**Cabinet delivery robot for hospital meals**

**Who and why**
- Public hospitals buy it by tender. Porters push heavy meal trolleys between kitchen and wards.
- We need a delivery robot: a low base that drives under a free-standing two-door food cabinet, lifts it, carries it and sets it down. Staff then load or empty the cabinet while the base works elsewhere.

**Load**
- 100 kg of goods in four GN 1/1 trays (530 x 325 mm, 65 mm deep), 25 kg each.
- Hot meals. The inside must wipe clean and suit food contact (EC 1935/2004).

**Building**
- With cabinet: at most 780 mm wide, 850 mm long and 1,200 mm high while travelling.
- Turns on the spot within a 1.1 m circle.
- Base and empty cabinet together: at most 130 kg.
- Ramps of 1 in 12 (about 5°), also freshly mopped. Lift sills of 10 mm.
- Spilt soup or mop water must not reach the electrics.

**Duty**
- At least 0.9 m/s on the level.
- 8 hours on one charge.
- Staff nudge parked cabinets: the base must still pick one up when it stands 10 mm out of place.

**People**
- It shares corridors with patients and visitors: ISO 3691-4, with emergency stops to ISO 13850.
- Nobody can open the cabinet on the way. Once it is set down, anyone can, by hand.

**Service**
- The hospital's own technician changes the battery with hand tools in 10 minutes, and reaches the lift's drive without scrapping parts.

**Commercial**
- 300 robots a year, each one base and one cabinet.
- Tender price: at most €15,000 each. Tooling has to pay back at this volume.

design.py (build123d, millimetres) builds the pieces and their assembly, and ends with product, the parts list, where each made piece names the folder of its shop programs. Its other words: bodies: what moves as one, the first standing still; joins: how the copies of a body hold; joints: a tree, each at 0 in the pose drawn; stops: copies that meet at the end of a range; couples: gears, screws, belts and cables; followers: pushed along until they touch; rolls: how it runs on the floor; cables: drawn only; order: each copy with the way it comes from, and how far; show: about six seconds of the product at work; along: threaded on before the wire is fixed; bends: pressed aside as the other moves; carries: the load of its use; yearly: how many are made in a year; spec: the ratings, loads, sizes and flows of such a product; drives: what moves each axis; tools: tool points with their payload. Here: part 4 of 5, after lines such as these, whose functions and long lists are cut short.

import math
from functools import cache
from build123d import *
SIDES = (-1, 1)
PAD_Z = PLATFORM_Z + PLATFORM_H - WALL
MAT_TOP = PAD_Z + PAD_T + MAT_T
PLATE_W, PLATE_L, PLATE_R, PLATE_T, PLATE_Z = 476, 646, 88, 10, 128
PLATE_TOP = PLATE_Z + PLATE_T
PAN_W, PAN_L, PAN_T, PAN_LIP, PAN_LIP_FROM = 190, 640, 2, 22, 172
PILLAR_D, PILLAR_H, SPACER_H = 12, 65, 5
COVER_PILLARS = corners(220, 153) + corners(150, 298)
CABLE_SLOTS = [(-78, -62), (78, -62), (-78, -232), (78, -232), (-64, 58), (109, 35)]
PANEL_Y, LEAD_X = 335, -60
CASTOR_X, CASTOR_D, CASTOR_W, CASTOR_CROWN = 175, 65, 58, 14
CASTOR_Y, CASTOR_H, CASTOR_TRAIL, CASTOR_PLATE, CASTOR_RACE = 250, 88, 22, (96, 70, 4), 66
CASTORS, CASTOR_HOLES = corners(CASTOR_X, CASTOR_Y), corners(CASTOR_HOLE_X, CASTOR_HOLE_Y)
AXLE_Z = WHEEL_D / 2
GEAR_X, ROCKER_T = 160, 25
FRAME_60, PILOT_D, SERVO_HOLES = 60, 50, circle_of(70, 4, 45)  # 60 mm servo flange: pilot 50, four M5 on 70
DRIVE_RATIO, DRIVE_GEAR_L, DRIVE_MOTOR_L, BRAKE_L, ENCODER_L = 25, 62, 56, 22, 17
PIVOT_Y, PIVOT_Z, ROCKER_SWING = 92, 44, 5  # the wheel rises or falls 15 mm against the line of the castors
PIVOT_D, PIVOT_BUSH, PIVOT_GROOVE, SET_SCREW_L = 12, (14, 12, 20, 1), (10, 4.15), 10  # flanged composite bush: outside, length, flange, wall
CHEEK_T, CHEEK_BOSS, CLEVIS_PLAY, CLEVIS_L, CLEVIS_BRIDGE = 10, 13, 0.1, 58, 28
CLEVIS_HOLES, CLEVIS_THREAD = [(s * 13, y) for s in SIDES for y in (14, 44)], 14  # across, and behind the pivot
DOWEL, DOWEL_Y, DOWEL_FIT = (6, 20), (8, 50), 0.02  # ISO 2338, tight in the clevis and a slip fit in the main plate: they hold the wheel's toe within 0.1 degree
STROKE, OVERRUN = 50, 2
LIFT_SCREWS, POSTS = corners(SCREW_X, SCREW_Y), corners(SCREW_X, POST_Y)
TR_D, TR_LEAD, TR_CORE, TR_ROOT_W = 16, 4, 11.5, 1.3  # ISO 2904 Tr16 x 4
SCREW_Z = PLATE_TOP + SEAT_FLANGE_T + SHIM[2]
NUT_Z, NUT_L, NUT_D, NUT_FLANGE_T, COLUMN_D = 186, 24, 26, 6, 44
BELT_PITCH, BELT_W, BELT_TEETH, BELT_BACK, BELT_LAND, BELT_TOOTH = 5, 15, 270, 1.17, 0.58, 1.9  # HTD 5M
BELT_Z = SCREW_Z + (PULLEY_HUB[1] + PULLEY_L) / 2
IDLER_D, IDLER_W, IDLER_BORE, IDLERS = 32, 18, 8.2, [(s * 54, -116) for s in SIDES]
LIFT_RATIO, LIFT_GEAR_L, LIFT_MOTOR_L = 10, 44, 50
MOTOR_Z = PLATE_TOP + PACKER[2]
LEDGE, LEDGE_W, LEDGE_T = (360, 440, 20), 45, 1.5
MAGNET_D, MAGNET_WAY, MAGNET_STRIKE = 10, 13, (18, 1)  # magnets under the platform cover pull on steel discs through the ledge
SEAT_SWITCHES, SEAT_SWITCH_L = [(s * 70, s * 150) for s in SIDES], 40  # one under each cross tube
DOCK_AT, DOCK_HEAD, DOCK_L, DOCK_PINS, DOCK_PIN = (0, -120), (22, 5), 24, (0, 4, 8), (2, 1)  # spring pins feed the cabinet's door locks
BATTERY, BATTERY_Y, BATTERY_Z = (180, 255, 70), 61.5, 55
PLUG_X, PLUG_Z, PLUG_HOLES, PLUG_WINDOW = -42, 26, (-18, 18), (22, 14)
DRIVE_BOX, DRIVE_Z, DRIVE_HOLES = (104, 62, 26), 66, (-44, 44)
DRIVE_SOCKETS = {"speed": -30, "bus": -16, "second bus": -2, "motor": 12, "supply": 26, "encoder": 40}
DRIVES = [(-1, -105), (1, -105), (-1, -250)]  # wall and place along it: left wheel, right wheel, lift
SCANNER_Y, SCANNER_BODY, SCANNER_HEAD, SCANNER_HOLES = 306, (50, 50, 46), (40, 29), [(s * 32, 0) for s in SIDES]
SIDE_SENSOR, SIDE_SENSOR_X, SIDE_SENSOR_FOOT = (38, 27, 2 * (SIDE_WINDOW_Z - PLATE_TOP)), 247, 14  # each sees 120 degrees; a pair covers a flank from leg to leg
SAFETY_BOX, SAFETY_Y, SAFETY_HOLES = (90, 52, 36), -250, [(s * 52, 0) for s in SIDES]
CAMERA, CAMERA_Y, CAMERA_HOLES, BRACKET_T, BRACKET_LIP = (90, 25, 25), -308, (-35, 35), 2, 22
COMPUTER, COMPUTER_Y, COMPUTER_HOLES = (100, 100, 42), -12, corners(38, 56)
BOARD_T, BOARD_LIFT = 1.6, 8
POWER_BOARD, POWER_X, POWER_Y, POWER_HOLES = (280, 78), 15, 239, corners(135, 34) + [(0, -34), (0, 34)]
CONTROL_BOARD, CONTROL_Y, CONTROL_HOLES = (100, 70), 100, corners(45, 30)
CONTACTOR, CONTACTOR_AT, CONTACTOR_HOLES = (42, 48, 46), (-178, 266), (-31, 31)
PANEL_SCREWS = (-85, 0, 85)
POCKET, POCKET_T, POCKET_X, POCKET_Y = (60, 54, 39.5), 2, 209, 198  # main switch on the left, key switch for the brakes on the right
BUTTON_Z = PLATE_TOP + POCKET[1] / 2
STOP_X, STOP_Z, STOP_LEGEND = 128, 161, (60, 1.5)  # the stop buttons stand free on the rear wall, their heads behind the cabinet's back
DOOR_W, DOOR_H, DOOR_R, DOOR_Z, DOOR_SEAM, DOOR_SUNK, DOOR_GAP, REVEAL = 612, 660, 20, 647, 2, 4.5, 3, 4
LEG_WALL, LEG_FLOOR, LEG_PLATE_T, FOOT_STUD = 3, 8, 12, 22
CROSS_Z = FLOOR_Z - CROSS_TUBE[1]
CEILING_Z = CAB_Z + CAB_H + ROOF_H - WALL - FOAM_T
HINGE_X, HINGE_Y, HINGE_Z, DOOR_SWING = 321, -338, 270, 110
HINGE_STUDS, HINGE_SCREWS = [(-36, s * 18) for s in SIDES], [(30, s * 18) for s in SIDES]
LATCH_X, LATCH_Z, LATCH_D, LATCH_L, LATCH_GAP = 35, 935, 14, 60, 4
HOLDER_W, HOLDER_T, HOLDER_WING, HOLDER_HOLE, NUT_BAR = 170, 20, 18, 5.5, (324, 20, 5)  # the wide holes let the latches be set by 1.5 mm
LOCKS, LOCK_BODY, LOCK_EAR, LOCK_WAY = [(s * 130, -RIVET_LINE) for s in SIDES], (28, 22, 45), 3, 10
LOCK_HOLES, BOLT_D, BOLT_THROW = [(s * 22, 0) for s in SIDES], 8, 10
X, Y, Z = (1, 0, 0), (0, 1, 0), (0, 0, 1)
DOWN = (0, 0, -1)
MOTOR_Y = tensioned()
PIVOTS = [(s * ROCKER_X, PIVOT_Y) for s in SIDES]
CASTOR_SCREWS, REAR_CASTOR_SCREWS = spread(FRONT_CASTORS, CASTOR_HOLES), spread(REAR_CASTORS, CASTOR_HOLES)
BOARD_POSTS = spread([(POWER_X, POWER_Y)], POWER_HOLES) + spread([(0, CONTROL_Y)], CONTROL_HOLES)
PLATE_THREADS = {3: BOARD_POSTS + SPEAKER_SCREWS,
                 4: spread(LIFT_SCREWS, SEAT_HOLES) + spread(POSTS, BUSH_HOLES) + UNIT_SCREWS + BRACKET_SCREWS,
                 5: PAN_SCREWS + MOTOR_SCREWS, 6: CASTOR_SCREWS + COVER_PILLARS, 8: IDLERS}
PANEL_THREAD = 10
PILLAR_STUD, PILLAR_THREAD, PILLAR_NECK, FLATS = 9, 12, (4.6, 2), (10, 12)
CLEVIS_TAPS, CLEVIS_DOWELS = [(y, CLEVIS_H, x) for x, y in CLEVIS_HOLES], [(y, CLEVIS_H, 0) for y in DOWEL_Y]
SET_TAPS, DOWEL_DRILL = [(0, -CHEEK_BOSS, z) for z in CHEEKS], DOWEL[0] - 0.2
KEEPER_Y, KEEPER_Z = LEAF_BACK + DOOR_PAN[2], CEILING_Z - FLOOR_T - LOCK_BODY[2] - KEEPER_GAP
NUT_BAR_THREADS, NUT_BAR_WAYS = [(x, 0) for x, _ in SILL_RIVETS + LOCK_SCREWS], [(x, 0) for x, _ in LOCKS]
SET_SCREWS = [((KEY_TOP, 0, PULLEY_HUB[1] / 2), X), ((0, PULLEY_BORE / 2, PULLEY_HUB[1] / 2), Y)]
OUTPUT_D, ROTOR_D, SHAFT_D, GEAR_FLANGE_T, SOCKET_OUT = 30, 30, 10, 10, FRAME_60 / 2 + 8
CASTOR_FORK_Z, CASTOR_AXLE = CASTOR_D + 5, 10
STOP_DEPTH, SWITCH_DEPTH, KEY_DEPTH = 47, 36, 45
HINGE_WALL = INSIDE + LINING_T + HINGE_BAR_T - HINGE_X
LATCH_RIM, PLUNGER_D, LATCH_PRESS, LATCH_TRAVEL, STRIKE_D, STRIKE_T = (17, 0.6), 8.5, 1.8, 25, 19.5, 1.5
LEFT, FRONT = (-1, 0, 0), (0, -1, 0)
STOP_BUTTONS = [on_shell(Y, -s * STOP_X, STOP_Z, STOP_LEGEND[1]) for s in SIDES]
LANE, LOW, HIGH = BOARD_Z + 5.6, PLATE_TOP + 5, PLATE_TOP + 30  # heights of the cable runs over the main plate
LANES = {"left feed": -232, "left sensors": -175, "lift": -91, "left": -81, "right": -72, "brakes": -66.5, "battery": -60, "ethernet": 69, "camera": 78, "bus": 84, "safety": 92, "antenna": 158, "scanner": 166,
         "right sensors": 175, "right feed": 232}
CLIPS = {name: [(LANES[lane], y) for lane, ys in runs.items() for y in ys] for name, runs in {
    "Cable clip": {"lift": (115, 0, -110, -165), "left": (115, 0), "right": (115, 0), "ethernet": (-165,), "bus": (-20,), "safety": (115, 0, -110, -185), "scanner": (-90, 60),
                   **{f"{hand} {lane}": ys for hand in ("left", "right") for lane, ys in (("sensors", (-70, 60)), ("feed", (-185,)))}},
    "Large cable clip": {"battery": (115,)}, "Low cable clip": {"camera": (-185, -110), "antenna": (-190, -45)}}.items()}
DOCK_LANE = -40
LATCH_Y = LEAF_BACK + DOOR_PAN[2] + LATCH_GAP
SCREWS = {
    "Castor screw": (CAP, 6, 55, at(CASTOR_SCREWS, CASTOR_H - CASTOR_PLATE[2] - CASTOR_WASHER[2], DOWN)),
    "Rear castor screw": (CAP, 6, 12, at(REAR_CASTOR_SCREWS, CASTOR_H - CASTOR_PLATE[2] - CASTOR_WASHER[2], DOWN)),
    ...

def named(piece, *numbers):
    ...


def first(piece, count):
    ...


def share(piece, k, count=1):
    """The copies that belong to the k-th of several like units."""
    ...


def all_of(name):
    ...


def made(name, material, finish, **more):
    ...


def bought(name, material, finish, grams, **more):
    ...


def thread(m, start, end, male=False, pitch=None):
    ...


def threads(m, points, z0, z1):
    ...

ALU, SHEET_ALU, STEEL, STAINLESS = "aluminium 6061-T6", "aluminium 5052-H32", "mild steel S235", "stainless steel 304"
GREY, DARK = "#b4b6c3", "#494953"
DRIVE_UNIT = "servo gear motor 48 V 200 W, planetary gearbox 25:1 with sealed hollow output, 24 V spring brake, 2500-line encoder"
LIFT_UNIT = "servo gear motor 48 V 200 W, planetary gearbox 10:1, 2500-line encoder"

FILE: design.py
CASTOR = "low swivel castor, top plate 96 x 70, 65 x 58 polyurethane, 120 kg"
PULLEY = "timing pulley HTD 5M, 24 teeth, 15 mm belt, bore 12, keyway"
IDLER = "smooth belt idler 32 x 18 on two ball bearings, bore 8"
STOP = "emergency stop button 22 mm, 40 mm head, twist release, 2 NC"
ISOLATOR = "rotary main switch 22 mm, 60 V DC 32 A"
RELEASE = "key switch 22 mm, 2 positions, key withdrawn in the first, 1 NO and 1 NC, 24 V DC 3 A"
LOCK = "solenoid door bolt 24 V 2 W, thrown while powered, spring return, bolt 8 x 10, with a contact that closes when the bolt is through its keeper"
HINGE = "concealed swan-neck hinge, 110 deg, with stop, stainless"
LATCH = "magnetic push latch 14 x 60, drill-in, 25 mm travel, with strike"  # to be bought with a magnet of 25 N or more
COLLAR_THREAD, RING_THREAD = [thread(22, (0, 0, -13), (0, 0, -0.5), True, 1.5)], [thread(22, (0, 0, -8), (0, 0, -POCKET_T), pitch=1.5)]

PIECES = {
    **made("Main plate", ALU, "aluminium"), **made("Belly pan", SHEET_ALU, "black paint"), **made("Battery tray", SHEET_ALU, "black paint"),
    **made("Castor riser", ALU, "aluminium"), **made("Clevis", ALU, "aluminium"), **made("Rocker", ALU, "aluminium"), **made("Battery guide", "ABS", "black plastic"),
    **made("Pivot pin", "stainless steel 420", "ground steel"),
    **made("Castor shoe", STEEL, "zinc steel"), **made("Rocker buffer", "rubber NBR", "black rubber"),
    **made("Bearing housing", ALU, "aluminium"), **made("Axle", "steel C45", "blackened steel"), **made("Wheel hub", ALU, "aluminium"),
    **made("Tyre", "rubber NBR", "black rubber"),
    **made("Screw seat", ALU, "aluminium"), **made("Lift screw", "steel C45", "steel"), **made("Bearing sleeve", "free-cutting steel 11SMnPb30", "steel"),
    **made("Lift nut", "phosphor bronze", "bronze"), **made("Lift column", ALU, "aluminium"), **made("Guide post", "hardened shaft steel", "ground steel"),
    **made("Idler post", ALU, "aluminium"), **made("Motor plate", STEEL, "zinc steel"), **made("Lift plate", ALU, "#3c3c43 paint"),
    **made("Cover ledge", SHEET_ALU, "aluminium"), **made("Pad", "rubber NBR", "#35353a rubber"), **made("Cone socket", "acetal (POM)", "black plastic"),
    **made("Stop disc", STEEL, "zinc steel"), **made("Stop plate", STEEL, "zinc steel"), **made("Motor packer", ALU, "aluminium"),
    **made("Switch pocket", SHEET_ALU, "yellow paint"), **made("Scanner seal", "foam", "black foam"), **made("Camera baffle", "foam", "black foam"),
    **made("Platform cover", "ABS", "#ccced7 plastic"), **made("Pinch guard", SHEET_ALU, "black paint"), **made("Camera bracket", SHEET_ALU, "aluminium"),
    **made("Power board", "FR4", "green"), **made("Controller board", "FR4", "green"), **made("Rear panel", SHEET_ALU, f"{DARK} paint"),
    **made("Charge block", "acetal (POM)", "black plastic"), **made("Charge contact", "copper", "nickel"), **made("Pillar", ALU, "aluminium"),
    **made("Skirt", "ABS", f"{DARK} plastic"), **made("Shell", "ABS", "#ececf0 plastic"), **made("Window", "PC", "#dedde4 plastic"),
    **made("Recess liner", "ABS", "#62646f plastic"), **made("Deck", "ABS", "#62646f plastic"),
    **made("Frame tube", STEEL, "#9b9caa paint"), **made("Cross tube", STEEL, "#9b9caa paint"), **made("Leg", STEEL, "#9b9caa paint"), **made("Leg plate", STEEL, "#9b9caa paint"),
    **made("Locating cone", ALU, "aluminium"), **made("Foot rail", ALU, f"{DARK} paint"),
    **made("Floor tray", STAINLESS, "stainless steel"), **made("Side lining", STAINLESS, "stainless steel"), **made("Back lining", STAINLESS, "stainless steel"), **made("Sill", STAINLESS, "stainless steel"),
    **made("Runner", STAINLESS, "stainless steel"), **made("Shelf", STAINLESS, "stainless steel"), **made("Shelf rib", STAINLESS, "stainless steel", folder="runner"),
    **made("Tray stop", STAINLESS, "stainless steel", folder="runner"), **made("Floor strap", STAINLESS, "stainless steel"),
    **made("Wall insulation", "foam", "yellow foam"), **made("Roof insulation", "foam", "yellow foam"), **made("Door core", "foam", "yellow foam"),
    **made("Cabinet skin", SHEET_ALU, f"{GREY} paint"), **made("Surround", "ABS", f"{GREY} plastic"), **made("Roof", "ABS", f"{GREY} plastic"), **made("Plinth", "ABS", f"{GREY} plastic"),
    **made("Plinth block", "rubber EPDM", "black rubber"), **made("Door leaf", SHEET_ALU, "#aeb0bf paint"), **made("Door pan", STAINLESS, "stainless steel"),
    **made("Latch holder", "acetal (POM)", "white plastic"), **made("Nut bar", ALU, "aluminium"), **made("Hinge bar", ALU, "aluminium"), **made("Seam flap", "rubber EPDM", "black rubber"),
    **made("Keeper", STAINLESS, "stainless steel"), **made("Corner post", "aluminium 6063-T6", "aluminium"), **made("Pad plug", "rubber NBR", "#35353a rubber"),
    "Door gasket": bought("self-adhesive silicone lip seal 6 x 5, lip 0.5, 40 Shore A, food grade, joined to a frame", "silicone", "black rubber", 22, flexible=True),
    "Seam sealant": bought("bead of MS polymer sealant, in the cabinet's colour", "rubber", f"{GREY} rubber", 6, flexible=True),
    "Upright sealant": bought("bead of MS polymer sealant, in the cabinet's colour", "rubber", f"{GREY} rubber", 5, flexible=True),
    "Deck strip": bought("EPDM H-section 8 x 4.5 for 2.5 mm panels, cut to length", "rubber EPDM", "#62646f rubber", 1.4, flexible=True),
    "Bay seal": bought("self-adhesive hollow D-seal 10 wide and 11 high, soft EPDM sponge, cut to length", "rubber EPDM", "black rubber", 12, flexible=True),
    "Cover magnet": {"bought": f"MAGNET {MAGNET_D}x{LEDGE_T}"},  # to be bought in neodymium N42, epoxy coated
    "Magnet strike": bought("steel strike disc for magnets 18 x 1, zinc plated", "zinc steel", "zinc steel", 2),
    "Pivot bush": bought("flanged composite bush 12 x 14 x 12, flange 20", "mild steel strip with sintered bronze and PTFE lining", "tin-plated steel", 4.88),
    "Dowel": {"bought": f"ISO2338 {DOWEL[0]}x{DOWEL[1]}"},
    "Castor plate": bought(CASTOR, "zinc steel", "zinc steel", 300), "Castor fork": bought(CASTOR, "zinc steel", "black steel", 260),
    "Castor wheel": bought(CASTOR, "polyurethane", "#29282c rubber", 280),
    "Drive gearbox": bought(DRIVE_UNIT, "steel", "black steel", 600, threads=threads(5, SERVO_HOLES, 0, -GEAR_FLANGE_T)),
    "Drive output": bought(DRIVE_UNIT, "steel", "steel", 550), "Drive stator": bought(DRIVE_UNIT, "steel", "black paint", 700),
    "Drive rotor": bought(DRIVE_UNIT, "steel", "steel", 260), "Drive brake": bought(DRIVE_UNIT, "steel", "zinc steel", 320),
    "Drive encoder": bought(DRIVE_UNIT, "pa6", "black plastic", 60),
    "Lift gearbox": bought(LIFT_UNIT, "steel", "black steel", 480, threads=threads(5, SERVO_HOLES, 0, -GEAR_FLANGE_T)),
    "Lift output": bought(LIFT_UNIT, "steel", "steel", 420), "Lift stator": bought(LIFT_UNIT, "steel", "black paint", 640),
    "Lift rotor": bought(LIFT_UNIT, "steel", "steel", 230), "Lift encoder": bought(LIFT_UNIT, "pa6", "black plastic", 60),
    "Wheel bearing outer": {"bought": "BEARING 6204"}, "Wheel bearing inner": {"bought": "BEARING 6204"},
    "Screw bearing outer": {"bought": "BEARING 6000"}, "Screw bearing inner": {"bought": "BEARING 6000"},
    "Top bearing outer": {"bought": "BEARING 6201"}, "Top bearing inner": {"bought": "BEARING 6201"},
    "Shim ring": bought("shim ring 12 x 18 x 1, steel, DIN 988", "steel", "steel", 1.1),
    "Ball bush": bought("linear ball bush 16 x 28 x 37, flanged, 774 N", "bearing steel", "ground steel", 120),
    "Post circlip": bought("shaft circlip DIN 471 16 x 1, groove 15.2 x 1.1", "spring steel", "blackened steel", 0.8),
    "Axle circlip": bought("shaft circlip DIN 471 20 x 1.2, groove 19 x 1.3", "spring steel", "blackened steel", 1.3),
    "Bore circlip": bought("bore circlip DIN 472 47 x 1.75, groove 49.5 x 1.85", "spring steel", "blackened steel", 7),
    "Axle key": bought("parallel key DIN6885 A 5 x 5 x 20, steel C45", "steel C45", "steel", 3.7),
    "Pulley key": bought("parallel key DIN6885 A 4 x 4 x 16, steel C45", "steel C45", "steel", 1.9),
    "Pulley": bought(PULLEY, "aluminium 6061", "aluminium", 59, threads=[thread(5, p, Vector(p) + Vector(way) * 6) for p, way in SET_SCREWS]),
    "Pulley set screws": bought(PULLEY, "steel 45H", "black steel", 1.3, threads=[thread(5, p, Vector(p) + Vector(way) * 5, True) for p, way in SET_SCREWS]),
    "Belt": bought(f"timing belt round-tooth 5 mm, 15 wide, endless, {BELT_TEETH * BELT_PITCH} long, {BELT_TEETH} teeth", "rubber", "black rubber", 69, flexible=True),
    "Idler sleeve": bought(IDLER, "steel", "steel", 14), "Idler roller": bought(IDLER, "aluminium", "aluminium", 42),
    "Lock nut": {"bought": "ISO7040 M8"}, "Door nut": {"bought": "ISO7040 M5"}, "Block nut": {"bought": "ISO10511 M4"}, "Contact nut": {"bought": "ISO10511 M3"}, "Switch nut": {"bought": "ISO4035 M12x1"},
    "Clinch nut": {"bought": "CLINCH M4"}, "Small clinch nut": {"bought": "CLINCH M3"}, "Castor washer": {"bought": "ISO7089 M6"}, "Motor washer": {"bought": "ISO7089 M5"}, "Holder washer": {"bought": "ISO7089 M4"},
    "Grommet": bought("oblong grommet for a 22 x 48 slot in 10 mm plate", "rubber", "black rubber", 4, flexible=True),
    "Edge grommet": bought("open edge grommet for a 22 x 24 notch in 10 mm plate", "rubber", "black rubber", 2, flexible=True),
    "Cable clip": bought("self-adhesive stand-off clip for a 5 mm cable", "pa6", "white plastic", 0.5), "Large cable clip": bought("self-adhesive stand-off clip for an 8 mm cable", "pa6", "white plastic", 0.6),
    "Low cable clip": bought("self-adhesive clip for a 4 mm cable", "pa6", "white plastic", 0.3), "Platform clip": bought("self-adhesive stand-off clip for a 3 mm cable", "pa6", "white plastic", 0.4),
    "Floor clip": bought("self-adhesive clip for a 4 mm cable", "pa6", "white plastic", 0.3),
    "Tube grommet": bought("rubber grommet for an 8 mm hole, 8 x 5, 1.5 mm panel", "rubber", "black rubber", 0.5, flexible=True),
    "Tray grommet": bought("rubber grommet for an 8 mm hole, 8 x 5, 1 mm panel", "rubber", "black rubber", 0.48, flexible=True),
    "Deck spacer": bought("nylon spacer sleeve 4.3 x 10 x 5", "pa6", "black plastic", 0.4),
    "Standoff": bought("hexagon standoff M3 x 8, male-female, 5.5 across flats, brass", "brass", "brass", 1.7,
                       threads=[thread(3, (0, 0, 0), (0, 0, -6), True), thread(3, (0, 0, BOARD_LIFT), (0, 0, BOARD_LIFT - 6))]),
    "Door stud": bought("weld stud M5 x 12, aluminium", "aluminium 5052", "aluminium", 0.7, threads=[thread(5, (0, 0, 0.8), (0, 0, 12), True)]),
    "Floor rivet": bought("blind rivet 4 x 8, dome, stainless, grip 3 to 5", STAINLESS, "stainless steel", 1, set=True),
    **{name: bought("blind rivet 4 x 6, dome, stainless, grip 1 to 3", STAINLESS, "stainless steel", 0.9, set=True) for name in ("Sill rivet", "Ceiling rivet")},
    "Foot": bought("rubber foot with stud 35 x 17, M12 x 22, 100 kg", "rubber on a steel stud", "#343539 rubber", 45, threads=[thread(12, (0, 0, 0), (0, 0, FOOT_STUD), True)]),
    "Battery buffer": bought("rubber buffer 20 x 20 with an M6 insert", "rubber", "black rubber", 12, threads=[thread(6, (0, 0, 0), (0, 0, -8))]),
    "Battery": bought("lithium battery pack 48 V 20 Ah, 40 A, with protection board and thermistor", "aluminium", "#2c4f86 paint", 7000),
    "Battery plug": bought("floating blind-mate battery connector 60 V 45 A, 1 mm float", "pbt", "black plastic", 30, threads=[thread(3, (u, 0, 0), (u, -8, 0)) for u in PLUG_HOLES]),
    "Servo drive": bought("servo drive 48 V, 6 A rated, 18 A peak, CANopen, safe torque off, encoder output, 24 V logic supply", "aluminium", "black paint", 300, threads=threads(4, [(u, 0) for u in DRIVE_HOLES], 0, 8)),
    "Limit switch": bought("inductive proximity sensor, block 28 x 14 x 8, 24 V PNP, 4 mm range", "pbt", "orange plastic", 10),
    "Seat switch": bought("inductive proximity sensor M12 x 1, 24 V PNP, 4 mm range", "brass", "nickel", 25, threads=[thread(12, (0, 0, 0), (0, 0, 8 - SEAT_SWITCH_L), True, 1)]),
    "Laser scanner": bought("laser scanner 50 x 50 x 75, 270 deg, 10 m, 24 V 4 W, Ethernet, 16 protective fields chosen by inputs, safe outputs", "aluminium", "#4a4b55 plastic", 160),
    "Side sensor": bought("solid-state line lidar 38 x 27 x 38, 120 deg, 2 m, 24 V 1 W, 16 protective fields chosen by inputs, safe outputs, loop-through socket", "abs", "black plastic", 45),
    "Safety controller": bought("safety controller 24 V 2.5 W, two encoder inputs, four scanner ports with field selection, relay output", "pbt", "yellow plastic", 180),
    "Dock plug": bought("sealed spring-pin plug M12 x 1, 3 poles, 24 V 2 A, 3 mm travel", "brass", "nickel", 25, threads=[thread(12, (0, 0, 0), (0, 0, -DOCK_L), True, 1)]),
    "Dock target": bought("ring target 24 mm for a spring-pin plug, 3 poles, 24 V 2 A", "pbt", "black plastic", 16),
    "Depth camera": bought("infrared stereo depth camera 90 x 25 x 25, USB 5 V 2 W", "aluminium", "dark grey paint", 75, threads=[thread(3, (x / 2, 0, 0), (x / 2, -6, 0)) for x in CAMERA_HOLES]),
    "Computer": bought("fanless navigation computer 12 V 20 W with Wi-Fi and cellular radio", "aluminium", "dark grey paint", 750),

    "Contactor": bought("DC contactor 60 V 50 A, 24 V coil", "pbt", "black plastic", 190),
    "Antenna": bought("adhesive puck antenna, Wi-Fi and cellular, 44 mm", "abs", "black plastic", 35),
    "Speaker": bought("speaker 40 mm, 8 ohm 3 W", "abs", "black plastic", 25),
    "Stop button collar": bought(STOP, "pa6", "yellow plastic", 14, threads=COLLAR_THREAD), "Stop button head": bought(STOP, "pa6", "red plastic", 14),
    "Stop button ring": bought(STOP, "pa6", "grey plastic", 4, threads=RING_THREAD), "Stop button contacts": bought(STOP, "pa6", "grey plastic", 28),
    "Stop legend": bought("yellow legend disc 60 mm for a 22 mm stop button", "aluminium", "yellow paint", 10),
    "Main switch collar": bought(ISOLATOR, "pa6", "black plastic", 14, threads=COLLAR_THREAD), "Main switch knob": bought(ISOLATOR, "pa6", "black plastic", 8),
    "Main switch ring": bought(ISOLATOR, "pa6", "grey plastic", 4, threads=RING_THREAD), "Main switch contacts": bought(ISOLATOR, "pa6", "grey plastic", 45),
    "Release switch head": bought(RELEASE, "pa6", "black plastic", 12, threads=[thread(22, (0, 0, -POCKET_T), (0, 0, -16), True, 1.5)]), "Release switch lock": bought(RELEASE, "zinc alloy", "chrome", 24),
    "Release switch ring": bought(RELEASE, "pa6", "grey plastic", 2.5, threads=[thread(22, (0, 0, -POCKET_T), (0, 0, -POCKET_T - 5), pitch=1.5)]), "Release switch contacts": bought(RELEASE, "pa6", "grey plastic", 31),
    "Lock body": bought(LOCK, STAINLESS, "stainless steel", 95), "Lock bolt": bought(LOCK, STAINLESS, "stainless steel", 10),
    "Hinge frame": bought(HINGE, STAINLESS, "stainless steel", 65, threads=[thread(4, (HINGE_WALL, u, v), (HINGE_WALL + 4, u, v)) for u, v in HINGE_SCREWS]),
    "Hinge neck": bought(HINGE, STAINLESS, "stainless steel", 52),
    "Latch barrel": bought(LATCH, "pom", "grey plastic", 7.9), "Latch plunger": bought(LATCH, "pom", "white plastic", 3.9), "Latch strike": bought(LATCH, "zinc steel", "zinc steel", 3.3),
    **{name: {"bought": f"{standard} M{m}x{length}"} for name, (standard, m, length, _) in SCREWS.items()},
}

# The threads that the made pieces are to get.
for piece, planned in {
    "Main plate": [t for m, points in PLATE_THREADS.items() for t in threads(m, points, 0, PLATE_T)] + [thread(4, (x, PANEL_Y, PLATE_T / 2), (x, PANEL_Y - PANEL_THREAD, PLATE_T / 2)) for x in PANEL_SCREWS],
    "Clevis": [thread(6, p, Vector(p) - Vector(Y) * CLEVIS_THREAD) for p in CLEVIS_TAPS] + [thread(4, p, Vector(p) + Vector(Y) * (CHEEK_BOSS - PIVOT_D / 2)) for p in SET_TAPS],
    "Nut bar": threads(4, NUT_BAR_THREADS, -NUT_BAR[2] / 2, NUT_BAR[2] / 2),
    "Pillar": [thread(6, (0, 0, -PILLAR_NECK[1]), (0, 0, -PILLAR_STUD), True), thread(4, (0, 0, PILLAR_H), (0, 0, PILLAR_H - PILLAR_THREAD))],
}.items():
    PIECES[piece]["threads"] = planned

HANDS = ("left", "right")
CORNERS = ("front left", "rear left", "front right", "rear right")


def of(k, **counts):
    return [copy for piece, count in counts.items() for copy in share(piece.replace("_", " "), k, count)]


def every(**counts):
    return of(0, **counts)


BODIES, JOINTS, COUPLES, STOPS, JOINS = {"chassis": ["Main plate-1"]}, [], [], [], []


def hinge(name, parent, copies, point, axis, **more):
    BODIES[name] = copies
    JOINTS.append({"name": name, "type": "hinge", "on": parent, "moves": name, "at": list(point), "axis": list(axis), **more})


def slide(name, parent, body, copies, point, axis, low, high, **more):
    BODIES[body] = copies
    JOINTS.append({"name": name, "type": "slide", "on": parent, "moves": body, "at": list(point), "axis": list(axis), "range": [low, high], **more})


def join(kind, *pairs):
    JOINS.extend([a, b, kind] for ones, others in pairs for a, b in zip(ones * len(others) if len(ones) == 1 else ones, others))


for k, (s, hand) in enumerate(zip(SIDES, HANDS)):
    axle, rocker = (s * GEAR_X, 0, AXLE_Z), f"{hand} rocker"
    hinge(rocker, "chassis", of(k, Rocker=1, Pivot_bush=2, Castor_shoe=1, Shoe_screw=2, Rear_castor_screw=4, Bearing_housing=1, Wheel_bearing_outer=2, Bore_circlip=1, Housing_screw=4,
                                Drive_gearbox=1, Drive_stator=1, Drive_brake=1, Drive_encoder=1) + of(2 * k + 1, Castor_plate=1) + of(2 + k, Castor_washer=4),
          (*PIVOTS[k], PIVOT_Z), X, range=[-ROCKER_SWING, ROCKER_SWING], holds_by="load")  # the floor sets it
    hinge(f"{hand} wheel", rocker, of(k, Axle=1, Wheel_bearing_inner=2, Axle_circlip=1, Axle_key=1, Drive_output=1, Wheel_hub=1, Tyre=1, Wheel_screw=4), axle, X)
    hinge(f"{hand} rotor", rocker, of(k, Drive_rotor=1), axle, X)
    COUPLES.append({"follows": f"{hand} rotor", "drive": f"{hand} wheel", "ratio": DRIVE_RATIO, "between": of(k, Drive_rotor=1, Drive_output=1), "unit": True})
    STOPS += [{"joint": rocker, "at": way * ROCKER_SWING, "between": [f"Rocker-{k + 1}", buffer]} for way, buffer in zip(SIDES, of(k, Rocker_buffer=2))]
    join("press", (of(k, Bearing_housing=1), of(k, Wheel_bearing_outer=2)), (of(k, Axle=1), of(k, Wheel_bearing_inner=2)))
    join("press", (of(k, Rocker=1), of(k, Pivot_bush=2)), (of(k, Clevis=1), of(k, Dowel=2)))
    join("snap", (of(k, Axle_circlip=1, Bore_circlip=1), of(k, Axle=1, Bearing_housing=1)))
    join("overmould", (of(k, Tyre=1), of(k, Wheel_hub=1)))

for k, (corner, (x, y)) in enumerate(zip(CORNERS, CASTORS)):
    hinge(f"{corner} swivel", f"{HANDS[k // 2]} rocker" if y > 0 else "chassis", of(k, Castor_fork=1), (x, y, CASTOR_FORK_Z), Z)
    hinge(f"{corner} castor", f"{corner} swivel", of(k, Castor_wheel=1), (x, y - CASTOR_TRAIL, CASTOR_D / 2), X)

slide("lift", "chassis", "platform", every(Lift_plate=1, Pad=1, Pad_plug=4, Cone_socket=2, Socket_screw=2, Seat_switch=2, Dock_plug=1, Switch_nut=3, Platform_clip=4, Platform_cover=1, Cover_ledge=1, Pinch_guard=2, Guard_screw=12,
                                           Cover_magnet=8, Magnet_strike=8, Lift_nut=4, Lift_column=4, Nut_screw=12, Column_screw=12, Guide_post=4, Post_circlip=4, Post_screw=4, Stop_disc=4, Stop_screw=4), (0, 0, PAD_Z), Z, -OVERRUN, STROKE + OVERRUN)
STOPS += [{"joint": "lift", "at": -OVERRUN, "between": ["Post circlip-1", "Stop plate-1"]}, {"joint": "lift", "at": STROKE + OVERRUN, "between": ["Stop disc-1", "Ball bush-1"]}]
hinge("lift pulley", "chassis", ["Lift output-1", *of(4, Pulley=1, Pulley_set_screws=1, Pulley_key=1)], (0, MOTOR_Y, SCREW_Z), Z)
hinge("lift rotor", "chassis", ["Lift rotor-1"], (0, MOTOR_Y, SCREW_Z), Z)
for k, (corner, point) in enumerate(zip(CORNERS, LIFT_SCREWS)):
    hinge(f"{corner} screw", "chassis", of(k, Lift_screw=1, Pulley=1, Pulley_set_screws=1, Pulley_key=1, Shim_ring=1, Top_bearing_inner=1, Bearing_sleeve=1, Screw_bearing_inner=1, Lock_nut=1), (*point, SCREW_Z), Z)
    join("snap", (of(k, Post_circlip=1), of(k, Guide_post=1)))
    join("press", (of(k, Screw_seat=1), of(k, Screw_bearing_outer=1, Top_bearing_outer=1)))
COUPLES += [{"follows": f"{CORNERS[0]} screw", "drive": "lift", "ratio": -360 / TR_LEAD, "between": ["Lift screw-1", "Lift nut-1"]},
            *[{"follows": joint, "drive": f"{CORNERS[0]} screw", "ratio": 1, "between": [f"Pulley-{n}", "Pulley-1"], "belt": "Belt-1"} for n, joint in enumerate([f"{corner} screw" for corner in CORNERS[1:]] + ["lift pulley"], 2)],
            {"follows": "lift rotor", "drive": "lift pulley", "ratio": LIFT_RATIO, "between": ["Lift rotor-1", "Lift output-1"], "unit": True}]
for k, hand in enumerate(HANDS):
    hinge(f"{hand} idler", "chassis", of(k, Idler_roller=1), (*IDLERS[k], BELT_Z), Z)
    COUPLES.append({"follows": f"{hand} idler", "drive": "lift pulley", "between": [f"Idler roller-{k + 1}", "Pulley-5"], "belt": "Belt-1", "crossed": True})

PICK_UP = CROSS_Z - MAT_TOP
DOOR_PUSH = round(math.degrees(LATCH_PRESS / (HINGE_X - LATCH_X)), 2)  # so far past shut a door is pushed to free its latch
BODIES["cabinet"] = every(Frame_tube=4, Cross_tube=2, Locating_cone=2, Cone_screw=2, Leg=4, Leg_plate=4, Foot_rail=2, Foot=4, Floor_tray=2, Side_lining=2, Back_lining=1, Sill=1, Runner=6, Shelf=3, Shelf_rib=3, Tray_stop=7, Floor_strap=1,
                          Floor_rivet=12, Sill_rivet=2, Ceiling_rivet=12, Hinge_bar=4, Plinth=1, Plinth_block=8, Seam_sealant=2, Wall_insulation=3, Roof_insulation=1, Cabinet_skin=1, Surround=1, Roof=1, Door_gasket=1,
                          Hinge_frame=4, Hinge_screw=8, Latch_holder=1, Nut_bar=1, Holder_screw=2, Holder_washer=6, Latch_barrel=2, Corner_post=2, Upright_sealant=2,
                          Lock_body=2, Lock_screw=4, Dock_target=1, Target_screw=2, Tube_grommet=1, Tray_grommet=2, Floor_clip=2)
JOINTS.append({"name": "cabinet", "type": "slide", "on": "chassis", "moves": "cabinet", "at": [0, 0, CROSS_Z], "axis": list(Z), "range": [0, STROKE + OVERRUN - PICK_UP], "lifts_off": True})
for k, (s, hand) in enumerate(zip(SIDES, HANDS)):
    hinge(f"{hand} door", "cabinet", of(k, Door_leaf=1, Door_core=1, Door_pan=1, Hinge_neck=2, Door_stud=4, Door_nut=4, Latch_strike=1, Seam_flap=1, Keeper=1), (s * HINGE_X, HINGE_Y, DOOR_Z), (0, 0, s),
          range=[-DOOR_PUSH, DOOR_SWING], holds_by=of(k, Latch_strike=1, Latch_plunger=1))
    slide(f"{hand} plunger", "cabinet", f"{hand} plunger", of(k, Latch_plunger=1), (s * LATCH_X, LATCH_Y, LATCH_Z), FRONT, -LATCH_PRESS, LATCH_TRAVEL)
    slide(f"{hand} bolt", "cabinet", f"{hand} bolt", of(k, Lock_bolt=1), (*LOCKS[k], KEEPER_Z), DOWN, 0, BOLT_THROW, holds_by=of(k, Lock_body=1, Lock_bolt=1))  # its own spring draws it in
    STOPS += [{"joint": f"{hand} door", "at": -DOOR_PUSH, "between": of(k, Latch_strike=1, Latch_barrel=1)}, {"joint": f"{hand} door", "at": DOOR_SWING, "between": named("Hinge neck", 2 * k + 1) + named("Hinge frame", 2 * k + 1)}]
    join("weld", (of(k, Door_leaf=1), of(k, Door_stud=4)), (of(k, Side_lining=1), of(k, Runner=3)), (of(k, Door_pan=1), of(k, Keeper=1)))  # stud welds, spot welds
    join("glue", (of(k, Door_leaf=1), of(k, Door_core=1, Door_pan=1)), (of(k, Door_pan=1), of(k, Door_core=1, Latch_strike=1, Seam_flap=1)), (of(k, Side_lining=1), of(k, Hinge_bar=2) + ["Back lining-1"]))
    join("glue", *[([copy], ["Cabinet skin-1", "Surround-1"]) for copy in of(k, Corner_post=1, Upright_sealant=1)])

join("press", (["Belly pan-1"], first("Clinch nut", 8) + first("Small clinch nut", 4)), (["Latch holder-1"], first("Latch barrel", 2)),
     (named("Switch pocket", 1, 1, 2, 2), named("Clinch nut", 9, 10, 11, 12)), (["Pad-1"], first("Pad plug", 4)))
join("snap", (["Main plate-1"], first("Grommet", len(CABLE_SLOTS))), (["Frame tube-4"], ["Tube grommet-1"]), (first("Floor tray", 2), first("Tray grommet", 2)))
ALL_CLIPS = [copy for name, points in CLIPS.items() for copy in first(name, len(points))]
join("weld", (["Belly pan-1"], ["Battery tray-1"]), (first("Shelf", 3), first("Shelf rib", 3)), (every(Shelf=3, Floor_tray=1), first("Tray stop", 4)),
     (first("Shelf", 3), named("Tray stop", 5, 6, 7)))  # spot welds
join("weld", (first("Frame tube", 4), named("Frame tube", 2, 3, 4, 1)), (named("Frame tube", 2, 2, 4, 4), named("Cross tube", 1, 2, 1, 2)),
     (named("Frame tube", 2, 2, 4, 4), first("Leg", 4)), (first("Leg", 4), first("Leg plate", 4)))  # MIG
join("glue", (first("Recess liner", 2), first("Bay seal", 2)), (["Deck-1"], first("Deck strip", 2)), (["Floor tray-1"], first("Floor clip", 2)), (["Main plate-1"], first("Rocker buffer", 4)))
join("glue", (["Shell-1"], every(Window=5, Recess_liner=2)), (first("Laser scanner", 2), first("Scanner seal", 2)), (["Depth camera-1"], ["Camera baffle-1"]), (["Lift plate-1"], every(Pad=1, Platform_clip=4)),
     (["Main plate-1"], ["Antenna-1", *ALL_CLIPS, "Edge grommet-1", "Battery guide-3"]), (["Belly pan-1"], first("Battery guide", 2)), (every(Side_lining=2, Back_lining=1), first("Wall insulation", 3)),
     (["Surround-1"], every(Side_lining=2, Floor_tray=2, Door_gasket=1)), (["Cabinet skin-1"], first("Floor tray", 2)), (["Roof insulation-1"], ["Floor tray-2", "Roof-1"]), (["Floor tray-2"], ["Nut bar-1"]),
     *[([carrier], first("Plinth block", 8)) for carrier in ("Floor tray-1", "Plinth-1")], *[([f"Seam sealant-{n}"], ["Cabinet skin-1", "Surround-1", cover]) for n, cover in ((1, "Plinth-1"), (2, "Roof-1"))])
join("glue", (["Floor tray-1"], every(Side_lining=2, Back_lining=1, Sill=1)), (["Floor tray-2"], every(Side_lining=2, Back_lining=1)))  # bedded in food-grade sealant, which is coved into every corner
join("glue", (["Platform cover-1"], first("Cover magnet", 8)), (["Cover ledge-1"], first("Magnet strike", 8)))
join("magnet", (first("Cover magnet", 8), first("Magnet strike", 8)))
join("rests", (first("Shelf", 3) * 2, first("Runner", 6)), (["Floor strap-1"], ["Floor tray-1"]))


# ---------------------------------------------------------------- order of assembly

BACK, RIGHT = Y, X


def put(copies, way=None, travel=60, **more):
    return {"put": copies, **({"from": list(way), "travel": travel} if way else {}), **more}


def group(name, *steps):
    return {"group": name, "steps": list(steps)}


ORDER = [put(["Main plate-1"]), put(first("Grommet", len(CABLE_SLOTS)), Z, 20), put(["Edge grommet-1"], BACK, 30), put(ALL_CLIPS, Z, 20), put(["Battery guide-3"], DOWN), put(first("Rocker buffer", 4), DOWN), put(first("Castor riser", 4), DOWN)]
ORDER += [put(of(k, Castor_plate=1, Castor_fork=1, Castor_wheel=1), DOWN) for k in (0, 2)] + [put(first("Castor washer", len(CASTOR_SCREWS)), DOWN, 90), put(all_of("Castor screw"), DOWN, 90)]
for k, (s, hand) in enumerate(zip(SIDES, HANDS)):
    out, inward = (s, 0, 0), (-s, 0, 0)
    bearings = [named("Wheel bearing outer", 2 * k + n) + named("Wheel bearing inner", 2 * k + n) for n in (1, 2)]
    ORDER += [group(f"{hand} axle", put(of(k, Axle=1)), put(of(k, Axle_key=1), (0, 0, -s), 20)),
              group(f"{hand} hub", put(of(k, Bearing_housing=1)), put(bearings[0], out), put(bearings[1], out), put(of(k, Bore_circlip=1), out), put([f"@{hand} axle"], out, 100), put(of(k, Axle_circlip=1), inward)),
              group(f"{hand} wheel", put(of(k, Wheel_hub=1)), put(of(k, Tyre=1), in_place="poured")),
              group(f"{hand} clevis", put(of(k, Clevis=1)), put(of(k, Dowel=2), Z)),
              group(f"{hand} drive", put(of(k, Rocker=1)), put(named("Pivot bush", 2 * k + 1), LEFT), put(named("Pivot bush", 2 * k + 2), RIGHT),
                    put([f"@{hand} clevis"], Z, 100), put(of(k, Pivot_pin=1), out), put(of(k, Pivot_screw=2), DOWN), put(of(k, Castor_shoe=1), DOWN), put(of(k, Shoe_screw=2), DOWN),
                    put(of(2 * k + 1, Castor_plate=1, Castor_fork=1, Castor_wheel=1), DOWN), put(of(2 + k, Castor_washer=4), DOWN, 90), put(of(k, Rear_castor_screw=4), DOWN, 90), put([f"@{hand} hub"], out, 80),
                    put(of(k, Drive_gearbox=1, Drive_output=1, Drive_stator=1, Drive_rotor=1, Drive_brake=1, Drive_encoder=1), inward), put(of(k, Housing_screw=4), out, 90),
                    put([f"@{hand} wheel"], out), put(of(k, Wheel_screw=4), out)),
              put([f"@{hand} drive"], DOWN, 180)]
ORDER += [put(all_of("Clevis screw"), Z)]
for k, corner in enumerate(CORNERS):
    ORDER += [group(f"{corner} seat", put(of(k, Screw_seat=1)), put(of(k, Top_bearing_outer=1, Top_bearing_inner=1), Z)),
              put([f"@{corner} seat"], Z, 80), put(of(k, Seat_screw=3), Z),
              group(f"{corner} screw", put(of(k, Lift_screw=1)), put(of(k, Pulley_key=1), RIGHT, 20), put(of(k, Pulley=1, Pulley_set_screws=1), DOWN, 100), put(of(k, Shim_ring=1), DOWN, 70)),
              put([f"@{corner} screw"], Z, 100), put(of(k, Bearing_sleeve=1), DOWN), put(of(k, Screw_bearing_outer=1, Screw_bearing_inner=1), DOWN)]
ORDER += [put(first("Lock nut", 4), DOWN, 100), put(first("Ball bush", 4), Z, 80), put(first("Stop plate", 4), Z, 80), put(all_of("Bush screw"), Z, 120)]
# While the screws still turn singly, each column is run to one height on a gauge block with its holes in line. The belt then
# takes each pulley at the nearest tooth, which is within 0.08 mm of height, a third of the nuts' backlash.
for k, (corner, point) in enumerate(zip(CORNERS, LIFT_SCREWS)):
    ORDER += [group(f"{corner} column", put(of(k, Lift_column=1)), put(of(k, Lift_nut=1), DOWN), put(of(k, Nut_screw=3), DOWN)), put([f"@{corner} column"], Z, 84, lead=TR_LEAD, at=[*point, NUT_Z])]
ORDER += [group("lift drive", put(every(Lift_gearbox=1, Lift_output=1, Lift_stator=1, Lift_rotor=1, Lift_encoder=1)), put(["Motor plate-1"], Z), put(all_of("Motor screw"), Z),
                put(["Pulley key-5"], RIGHT, 20), put(of(4, Pulley=1, Pulley_set_screws=1), Z)),
          put(first("Motor packer", 2), Z), put(["@lift drive"], path=[[0, 0, 160]]), put(first("Motor washer", 4), Z), put(all_of("Tension screw"), Z),
          put(["Belt-1"], in_place="threaded"),  # laid slack over the columns and pulleys, and tensioned by sliding the motor once the idlers are in
          put(first("Idler post", 2), Z, 60)]
ORDER += [put(of(k, Idler_sleeve=1, Idler_roller=1), Z) for k in range(2)] + [put(all_of("Idler screw"), Z, 90)]
for k, corner in enumerate(CORNERS):
    ORDER += [group(f"{corner} post", put(of(k, Guide_post=1)), put(of(k, Post_circlip=1), Z, 130)), put([f"@{corner} post"], Z, 220)]
for k, (s, hand, switch, front) in enumerate(zip(SIDES, HANDS, ("Main switch", "Release switch"), (("collar", "knob"), ("head", "lock")))):
    out, inward = (s, 0, 0), (-s, 0, 0)
    ORDER += [group(f"{hand} pocket", put(of(k, Switch_pocket=1)), put(of(4 + k, Clinch_nut=2), path=[[0, 0, 10], [s * 40, 0, 0]]),
                    put([f"{switch} {part}-1" for part in front], out), put([f"{switch} ring-1"], inward), put([f"{switch} contacts-1"], inward))]
STOP_AXIS = [round(v, 4) for v in Plane(STOP_BUTTONS[0]).z_dir]
STOP_STEPS = [step for k in range(2) for step in (put(of(k, Stop_legend=1), STOP_AXIS), put(of(k, Stop_button_collar=1, Stop_button_head=1), STOP_AXIS),
                                                  *[put(part, [-v for v in STOP_AXIS], 30) for part in (of(k, Stop_button_ring=1), of(k, Stop_button_contacts=1))])]
ORDER += [put(first("Stop disc", 4), DOWN), put(all_of("Stop screw"), DOWN),
          group("camera", put(["Camera bracket-1"]), put(["Depth camera-1"], FRONT), put(all_of("Camera screw"), BACK), put(["Camera baffle-1"], FRONT)), put(["@camera"], DOWN), put(all_of("Bracket screw"), DOWN, 130),
          group("pan", put(["Belly pan-1"]), put(first("Clinch nut", 8), Z, 120), put(first("Small clinch nut", 4), LEFT, 20), put(["Battery tray-1"], Z, 120), put(["Battery plug-1"], FRONT), put(all_of("Plug screw"), BACK),
                put(["Battery guide-1"], RIGHT, 20), put(["Battery guide-2"], LEFT, 20), put(first("Limit switch", 2), RIGHT), put(all_of("Limit screw"), RIGHT), put(first("Servo drive", 3), Z, 110),
                put(named("Drive screw", 1, 2, 5, 6), LEFT), put(named("Drive screw", 3, 4), RIGHT)),
          put(["@pan"], DOWN, 130), put(all_of("Pan screw"), DOWN, 130),  # the drives are plugged in now, through the hand holes
          put(every(Computer=1, Contactor=1, Antenna=1, Laser_scanner=2, Side_sensor=4, Safety_controller=1, Speaker=1), Z, 130), put(all_of("Unit screw") + all_of("Speaker screw"), Z, 130), put(first("Scanner seal", 2), Z),
          put(first("Standoff", len(BOARD_POSTS)), Z, 130), put(every(Power_board=1, Controller_board=1), Z, 130), put(all_of("Board screw"), Z, 130), put(first("Pillar", len(COVER_PILLARS)), Z, 90),
          put(["@left pocket"], Z, 130), put(["@right pocket"], Z, 130), put(all_of("Pocket screw"), DOWN, 130),
          group("platform", put(["Lift plate-1"]), put(first("Cone socket", 2), Z), put(all_of("Socket screw"), Z), put(first("Seat switch", 2), DOWN), put(["Dock plug-1"], Z), put(first("Switch nut", 3), DOWN), put(first("Platform clip", 4), DOWN),
                put(["Cover ledge-1"], DOWN), put(first("Magnet strike", 8), DOWN), put(first("Pinch guard", 2), DOWN), put(all_of("Guard screw"), DOWN, 110)),
          put(["@platform"], Z, 120), put(all_of("Post screw"), Z), put(all_of("Column screw"), Z), put(["Pad-1"], Z), put(first("Pad plug", 4), Z),
          put(["Skirt-1"], DOWN), put(all_of("Skirt screw"), DOWN),
          group("shell", put(["Shell-1"]), put(["Window-1"], BACK, 30), put(named("Window", 2, 3), RIGHT, 30), put(named("Window", 4, 5), LEFT, 30), put(first("Recess liner", 2), DOWN, 160),
                put(first("Bay seal", 2), Z), *STOP_STEPS),
          put(["@shell"], Z, 240), group("left deck", put(["Deck-1"]), put(first("Deck strip", 2), RIGHT, 20)),
          put(first("Deck spacer", 8), Z), put(["@left deck"], LEFT, 270), put(["Deck-2"], RIGHT, 270), put(all_of("Cover screw"), Z),
          group("platform cover", put(["Platform cover-1"]), put(first("Cover magnet", 8), DOWN)), put(["@platform cover"], Z, 70),
          put(["Battery-1"], BACK, 290),
          group("rear panel", put(["Rear panel-1"]), put(["Charge block-1"], BACK), put(all_of("Block screw"), BACK), put(first("Block nut", 2), FRONT), put(first("Charge contact", 2), BACK),
                put(all_of("Contact screw"), BACK), put(first("Contact nut", 4), FRONT), put(first("Battery buffer", 2), FRONT), put(all_of("Buffer screw"), BACK)),
          put(["@rear panel"], BACK, 70), put(all_of("Panel screw"), BACK)]
for k, hand in enumerate(HANDS):
    ORDER += [group(f"{hand} wall", put(of(k, Side_lining=1)), put(of(k, Runner=3), (-SIDES[k], 0, 0)), put(of(k, Hinge_bar=2), (SIDES[k], 0, 0)),
                    *[put(named("Hinge frame", 2 * k + n) + named("Hinge neck", 2 * k + n), (SIDES[k], 0, 0), 80) for n in (1, 2)], put(of(k, Hinge_screw=4), (-SIDES[k], 0, 0))),
              group(f"{hand} pan", put(of(k, Door_pan=1)), put(of(k, Keeper=1), BACK)),
              group(f"{hand} door", put(of(k, Door_leaf=1)), put(of(k, Door_stud=4), BACK), put(of(k, Door_core=1), BACK), put([f"@{hand} pan"], BACK), put(of(k, Latch_strike=1, Seam_flap=1), BACK))]
ORDER += [group(f"shelf {k + 1}", put(of(k, Shelf=1)), put(of(k, Shelf_rib=1), DOWN), put(of(k, Tray_stop=1) + of(4 + k, Tray_stop=1), Z)) for k in range(3)]
ORDER += [group(f"{corner} leg", put(of(k, Leg=1)), put(of(k, Leg_plate=1), DOWN)) for k, corner in enumerate(CORNERS)]
ORDER += [group("ceiling", put(["Floor tray-2"]), put(["Nut bar-1"], Z), put(["Latch holder-1"], DOWN), put(first("Holder washer", 2), DOWN), put(all_of("Holder screw"), DOWN),
                *[put(of(k, Latch_barrel=1, Latch_plunger=1), FRONT, 70) for k in range(2)], *[put(of(k, Lock_body=1, Lock_bolt=1), DOWN) for k in range(2)],
                put(named("Holder washer", 3, 4, 5, 6), DOWN), put(all_of("Lock screw"), DOWN), put(["Tray grommet-2"], Z, 20)),
          group("floor", put(["Floor tray-1"]), put(["Tray stop-4"], Z), put(["Floor strap-1"], Z), put(["Tray grommet-1"], Z, 20), put(first("Floor clip", 2), DOWN, 20)),
          group("cabinet", put(["Frame tube-2"]), put(first("Cross tube", 2), RIGHT), put(["Frame tube-4"], RIGHT), put(["Frame tube-1"], BACK, 80), put(["Frame tube-3"], FRONT, 80),
                *[put([f"@{corner} leg"], DOWN) for corner in CORNERS], put(first("Foot rail", 2), DOWN), put(first("Foot", 4), DOWN), put(first("Locating cone", 2), DOWN), put(all_of("Cone screw"), Z),
                put(["Dock target-1"], BACK), put(all_of("Target screw"), BACK), put(["Tube grommet-1"], LEFT, 20), put(["@floor"], Z), put(first("Sill rivet", 2), Z), put(["Sill-1"], Z), put(["@left wall"], Z), put(["@right wall"], Z), put(first("Floor rivet", 8), Z),
                put(["@ceiling"], Z, 110), put(first("Ceiling rivet", 8), Z), put(["Surround-1"], FRONT), *[put(of(k, Corner_post=1), path=[[0, 14, 0], [s * 60, 0, 0]]) for k, s in enumerate(SIDES)],
                put(["Door gasket-1"], FRONT), put(["@right door"], FRONT), put(["@left door"], FRONT),
                put(first("Door nut", 8), BACK, 700), *[put([f"@shelf {k + 1}"], path=[[0, 0, 25], [0, 660, 0]]) for k in range(3)],
                put(["Back lining-1"], BACK), put(of(2, Floor_rivet=4), Z), put(of(2, Ceiling_rivet=4), Z),
                put(["Wall insulation-1"], LEFT), put(["Wall insulation-2"], RIGHT), put(["Wall insulation-3"], BACK), put(["Cabinet skin-1"], BACK, 700), put(first("Plinth block", 8), DOWN), put(["Plinth-1"], DOWN, 300),
                put(["Roof insulation-1"], Z), put(["Roof-1"], Z), put(first("Upright sealant", 2), in_place="poured"), put(first("Seam sealant", 2), in_place="poured")),
          put(["@cabinet"], BACK, 760)]  # it is the base that drives under the cabinet


# ---------------------------------------------------------------- wiring


def cable(d, finish, *points, start="chassis", fixed=1, rest="chassis"):
    """A cable along straight runs joined by bends of over three diameters' radius; its first points ride on the body start."""
    points = [Vector(p) for p in points]
    ways = [(b - a).normalized() for a, b in zip(points, points[1:])]
    through = [(points[0], ways[0])]
    for p, a, b in zip(points[1:], ways, ways[1:]):
        lead = 3.2 * d * math.tan(math.radians(a.get_angle(b)) / 2)
        through += [(p - a * lead, a), (p + b * lead, b)]
    through.append((points[-1], ways[-1]))
    return {"d": d, "finish": f"{finish} rubber", "through": [[start if k < fixed else rest, [round(v, 2) for v in p], [round(v, 3) for v in way]] for k, (p, way) in enumerate(through)]}


POWER_FRONT, POWER_REAR = (POWER_Y + s * (POWER_BOARD[1] / 2 - 4) for s in SIDES)
POWER_LEFT, POWER_RIGHT = (POWER_X + s * (POWER_BOARD[0] / 2 - 4) for s in SIDES)
CONTROL_FRONT, CONTROL_REAR, CONTROL_SIDE = CONTROL_Y - CONTROL_BOARD[1] / 2 + 4, CONTROL_Y + CONTROL_BOARD[1] / 2 - 4, CONTROL_BOARD[0] / 2 - 4
DRIVE_FACE, RISER_X, UNDER = PAN_W / 2 - PAN_T - DRIVE_BOX[2], 46, PLATE_Z - 13
COMPUTER_SIDE, COMPUTER_REAR = COMPUTER[0] / 2, COMPUTER_Y + COMPUTER[1] / 2
MOTOR_PLUG_X = GEAR_X - DRIVE_GEAR_L - DRIVE_MOTOR_L + 7
ENCODER_PLUG_X = MOTOR_PLUG_X - BRAKE_L - 15.5
LIFT_PLUG_Z = MOTOR_Z - LIFT_GEAR_L - LIFT_MOTOR_L + 7
# Where the plugs stand on the power board and on the controller board. Each plug of the power board is keyed to its own socket.
POWER_PLUGS = {"lift": -121, "left": -105, "right": -89, "battery": -69, "brakes": -45, "link": 15, "computer": 51, "safety": 77, "switch": -92, "charge": -52,
               "contactor": 8, "coil": -16, "right stop": 12, "release": -12, "left stop": (-14, 12)}
CONTROL_PLUGS = {"bus": -17, "down": 0, "up": 15, "link": 30, "computer": 0, "seat": (12, 14), "locks": (DOCK_LANE, -10)}
PLUG_AT = {name: POWER_X + u for name, u in POWER_PLUGS.items() if name != "left stop"}
WHEEL_SOCKETS, LIFT_SOCKETS = ({name: y + u for name, u in DRIVE_SOCKETS.items()} for _, y in DRIVES[1:])


def into_drive(side, y, z):
    """The last runs of a cable, from the height z to a socket on a drive's face."""
    return (side * RISER_X, y, z), (side * RISER_X, y, DRIVE_Z), (side * DRIVE_FACE, y, DRIVE_Z)


def off_switch(side, along, depth, more=0):
    """The first run of a cable, up from a switch in the left or right pocket."""
    x, y = side * (POCKET_X - depth + 8), POCKET_Y + along
    return (x, y, BUTTON_Z + 19), (x, y, OVER + more)


def off_seat(k, z):
    """The first run of a cable, down from a seat switch to the height z."""
    return (*SEAT_SWITCHES[k], MAT_TOP - 1.5 - SEAT_SWITCH_L), (*SEAT_SWITCHES[k], z)


def into_seat_plug(side):
    x, y = CONTROL_PLUGS["seat"]
    return (side * x, CONTROL_Y + y, 185), (side * x, CONTROL_Y + y, LANE - 2)


# Rails: 48 V from the battery through the 25 A fuse and the main switch, 54.6 V at 3 A back into it from the charging contacts;
#   48 V, 18 A behind the contactor for the three servo drives, whose motors are rated 5 A each. The controller first closes a relay that
#   charges their capacitors through 100 ohm and a resettable fuse. At 90 % it closes the contactor; if that takes over 2 s it drops the relay;
#   48 V, 1.5 A through a slow 5 A fuse and 0.55 ohm, which holds the surge to 62 A, for the power board's three converters:
#   24 V, 2.2 A for the two brakes, the coils, the safety controller and its sensors, the drives' logic, the proximity switches and the door locks;
#   12 V, 3 A for the computer and its camera; 5 V, 1 A for the controller board, which makes its own 3.3 V.
# Each motor takes one cable from its servo drive, and its encoder a second one. Both brakes hang on a relay of the power board.
# The drive bus (CAN, 24 V, safe torque off) runs from the controller board to the right, the left and the lift drive.
# The first contacts of the two stop buttons break the coils of contactor and precharge relay. Their second contacts, in line with the
#   safety controller's relay, break safe torque off and the brakes' relay.
# The safety controller feeds both scanners and the four side sensors, and reads both wheels' encoders. From speed and direction it picks their fields:
#   as wide as the cabinet and on the leading side for travel, the circle that the corners sweep for turning, the strips round the feet
#   for lifting, and as narrow as the base for docking, which it allows only under 0.15 m/s. The computer can change none of them.
# The key switch frees the brakes for pushing and keeps the drives dead. It is fed through the main switch and both stop buttons, so any of them puts the brakes on.
# Once the cabinet has seated, the controller board powers the dock's pins and the locks bolt both doors. Their contacts return in line on the
#   third pin, and without that signal the robot does not drive. Set down, the cabinet is dead and its doors are free.
# The limit and seat switches go to the controller board; the scanners' Ethernet, camera, antenna and speaker to the computer. There is no fan.
# The charging leads lie in loops, so that the rear panel can be laid aside to change the battery.
LOOP, OVER, FLAT, SEAT_X = PLATE_TOP + 38, BUTTON_Z + 36, PLATE_TOP + 3, SEAT_SWITCHES[0][0]
LEFT_STOP = (POWER_X + POWER_PLUGS["left stop"][0], POWER_Y + POWER_PLUGS["left stop"][1])
STOP_BACK, STOP_LEAD = STOP_BUTTONS[0].position.Y - STOP_DEPTH, STOP_Z + 10
SAFETY_SIDE, TIER, SENSOR_BACK = SAFETY_BOX[0] / 2, LANE + 7.5, SIDE_SENSOR_X - SIDE_SENSOR[1]
LOCK_PLUG, LOFT = (CONTROL_PLUGS["locks"][0], CONTROL_Y + CONTROL_PLUGS["locks"][1]), CEILING_Z + 15
CABLES = [
    cable(8, "red", (LANES["battery"], 51, BATTERY_Z + PLUG_Z + 11), (LANES["battery"], 51, LANE), (LANES["battery"], 150, LANE), (PLUG_AT["battery"], 185, LANE), (PLUG_AT["battery"], POWER_FRONT, LANE)),  # battery
    *[cable(4.5, "red", *off_switch(-1, s * 5, SWITCH_DEPTH, -s * 2.5), (-150, 214 + s * 5, OVER - s * 2.5), (x, 245, LOOP + 6), (x, y, LOOP + 6), (x, y, LANE), (PLUG_AT["switch"] - s * 3.6, y, LANE), (PLUG_AT["switch"] - s * 3.6, POWER_REAR, LANE))
      for s, x, y in zip(SIDES, (-103, -110), (307, 299))],  # main switch
    cable(8, "red", (POWER_LEFT, POWER_Y + POWER_PLUGS["contactor"], LANE), (CONTACTOR_AT[0] + CONTACTOR[0] / 2, CONTACTOR_AT[1] - 6, LANE + 4)),  # contactor
    cable(4, "black", (POWER_LEFT, POWER_Y + POWER_PLUGS["coil"], LANE - 1), (-140, POWER_Y + POWER_PLUGS["coil"], LANE - 1), (CONTACTOR_AT[0] + 12, CONTACTOR_AT[1] - CONTACTOR[1] / 2, LANE - 1)),  # its coil
    cable(5, "red", (PLUG_AT["left"], POWER_FRONT, LANE), (PLUG_AT["left"], 190, LANE), (LANES["left"], 165, LANE), (LANES["left"], WHEEL_SOCKETS["supply"], LANE), (LANES["left"], WHEEL_SOCKETS["supply"], UNDER),
          *into_drive(-1, WHEEL_SOCKETS["supply"], UNDER)),  # left drive
    cable(5, "red", (PLUG_AT["right"], POWER_FRONT, LANE), (PLUG_AT["right"], 190, LANE), (LANES["right"], 165, LANE), (LANES["right"], -56, LANE), (LANES["right"], -56, UNDER - 3), (0, -56, UNDER - 3),
          *into_drive(1, WHEEL_SOCKETS["supply"], UNDER - 3)),  # right drive
    cable(5, "red", (PLUG_AT["lift"], POWER_FRONT, LANE), (PLUG_AT["lift"], 192, LANE), (LANES["lift"], 165, LANE), (LANES["lift"], -175, LANE), (-80, -200, LANE), (-80, LIFT_SOCKETS["supply"], LANE),
          (-80, LIFT_SOCKETS["supply"], UNDER), *into_drive(-1, LIFT_SOCKETS["supply"], UNDER)),  # lift drive

    *[cable(6, "orange", (s * MOTOR_PLUG_X, -SOCKET_OUT, AXLE_Z), (s * MOTOR_PLUG_X, -48, AXLE_Z), (s * 22, WHEEL_SOCKETS["motor"], DRIVE_Z), (s * DRIVE_FACE, WHEEL_SOCKETS["motor"], DRIVE_Z), start=f"{hand} rocker")
      for s, hand in zip(SIDES, HANDS)],  # wheel motors
    *[cable(4, "green", (s * ENCODER_PLUG_X, -SOCKET_OUT, AXLE_Z), (s * ENCODER_PLUG_X, -58, AXLE_Z), (s * ENCODER_PLUG_X, WHEEL_SOCKETS["encoder"], 50), (s * 38, WHEEL_SOCKETS["encoder"], 50),
            (s * 54, WHEEL_SOCKETS["encoder"], DRIVE_Z), (s * DRIVE_FACE, WHEEL_SOCKETS["encoder"], DRIVE_Z), start=f"{hand} rocker") for s, hand in zip(SIDES, HANDS)],  # wheel encoders
    cable(3, "black", (-36, -22, AXLE_Z + 17), (-36, -66, AXLE_Z + 17), (LANES["right"], -66, AXLE_Z + 24), (LANES["right"], -66, LANE + 4.5), (LANES["right"], 121, LANE + 4.5), (LANES["brakes"], 131, LANE + 3),
          (LANES["brakes"], 150, LOW), (PLUG_AT["brakes"], 172, LOW), (PLUG_AT["brakes"], 190, LANE - 1), (PLUG_AT["brakes"], POWER_FRONT, LANE - 1),
          start="left rocker"),  # brakes, tied along the right drive's cable; it dips under the battery's, clear of the belt
    cable(3, "black", (-26, -22, AXLE_Z + 17), (-26, -52, AXLE_Z + 17), (26, -52, AXLE_Z + 17), (26, -22, AXLE_Z + 17), start="left rocker", fixed=3, rest="right rocker"),
    cable(6, "orange", (0, MOTOR_Y - SOCKET_OUT, LIFT_PLUG_Z), (0, LIFT_SOCKETS["motor"], DRIVE_Z), (-DRIVE_FACE, LIFT_SOCKETS["motor"], DRIVE_Z)),  # lift motor
    cable(4, "green", (0, MOTOR_Y - SOCKET_OUT, LIFT_PLUG_Z - 15.5), (0, LIFT_SOCKETS["encoder"], LIFT_PLUG_Z - 15.5), (-24, LIFT_SOCKETS["encoder"], LIFT_PLUG_Z - 15.5), (-50, LIFT_SOCKETS["encoder"], DRIVE_Z),
          (-DRIVE_FACE, LIFT_SOCKETS["encoder"], DRIVE_Z)),  # lift encoder
    cable(5, "grey", (CONTROL_SIDE, CONTROL_Y + CONTROL_PLUGS["bus"], LANE), (LANES["bus"], CONTROL_Y + CONTROL_PLUGS["bus"], LANE), (LANES["bus"], -70, LANE), (LANES["bus"], -70, UNDER),
          *into_drive(1, WHEEL_SOCKETS["bus"], UNDER)),  # drive bus
    cable(5, "grey", (DRIVE_FACE, WHEEL_SOCKETS["second bus"], DRIVE_Z), (RISER_X, WHEEL_SOCKETS["second bus"], DRIVE_Z), (0, WHEEL_SOCKETS["second bus"], DRIVE_Z + 25), (-RISER_X, WHEEL_SOCKETS["second bus"], DRIVE_Z),
          (-DRIVE_FACE, WHEEL_SOCKETS["second bus"], DRIVE_Z)),
    cable(5, "grey", *into_drive(-1, WHEEL_SOCKETS["bus"], DRIVE_Z - 32)[::-1], *into_drive(-1, LIFT_SOCKETS["bus"], DRIVE_Z - 32)),
    cable(5, "grey", (PLUG_AT["link"], POWER_FRONT, LANE - 1), (CONTROL_PLUGS["link"], CONTROL_REAR, LANE - 1)),  # supply and stop circuit of the controller
    cable(4, "grey", (CONTROL_PLUGS["computer"], CONTROL_FRONT, LANE - 1), (CONTROL_PLUGS["computer"], COMPUTER_REAR, LANE + 4)),  # serial link
    cable(4, "black", (PLUG_AT["computer"], POWER_FRONT, LANE - 1), (PLUG_AT["computer"], 150, LANE - 1), (PLUG_AT["computer"], 110, HIGH - 6), (PLUG_AT["computer"], 20, HIGH - 6), (COMPUTER_SIDE, 20, HIGH - 6)),  # computer
    cable(5, "yellow", (PLUG_AT["safety"], POWER_FRONT, LANE - 1), (LANES["safety"], 150, LANE), (LANES["safety"], SAFETY_Y + 12, LANE), (LANES["safety"], SAFETY_Y - 18, TIER), (SAFETY_SIDE, SAFETY_Y - 18, TIER)),  # safety controller
    cable(5, "black", (-SCANNER_BODY[0] / 2, 8 - SCANNER_Y, LANE), (-66, 8 - SCANNER_Y, LANE), (-66, SAFETY_Y - 14, LANE), (-SAFETY_SIDE, SAFETY_Y - 14, LANE)),  # scanners: 24 V, fields and safe outputs
    cable(5, "black", (SCANNER_BODY[0] / 2, SCANNER_Y + 14, LANE), (75, SCANNER_Y + 14, LANE), (75, 290, FLAT), (75, 255, FLAT), (140, 188, FLAT), (LANES["scanner"], 160, LANE), (LANES["scanner"], -165, LANE),
          (LANES["scanner"], -205, HIGH), (120, SAFETY_Y - 6, HIGH), (SAFETY_SIDE, SAFETY_Y - 6, HIGH)),
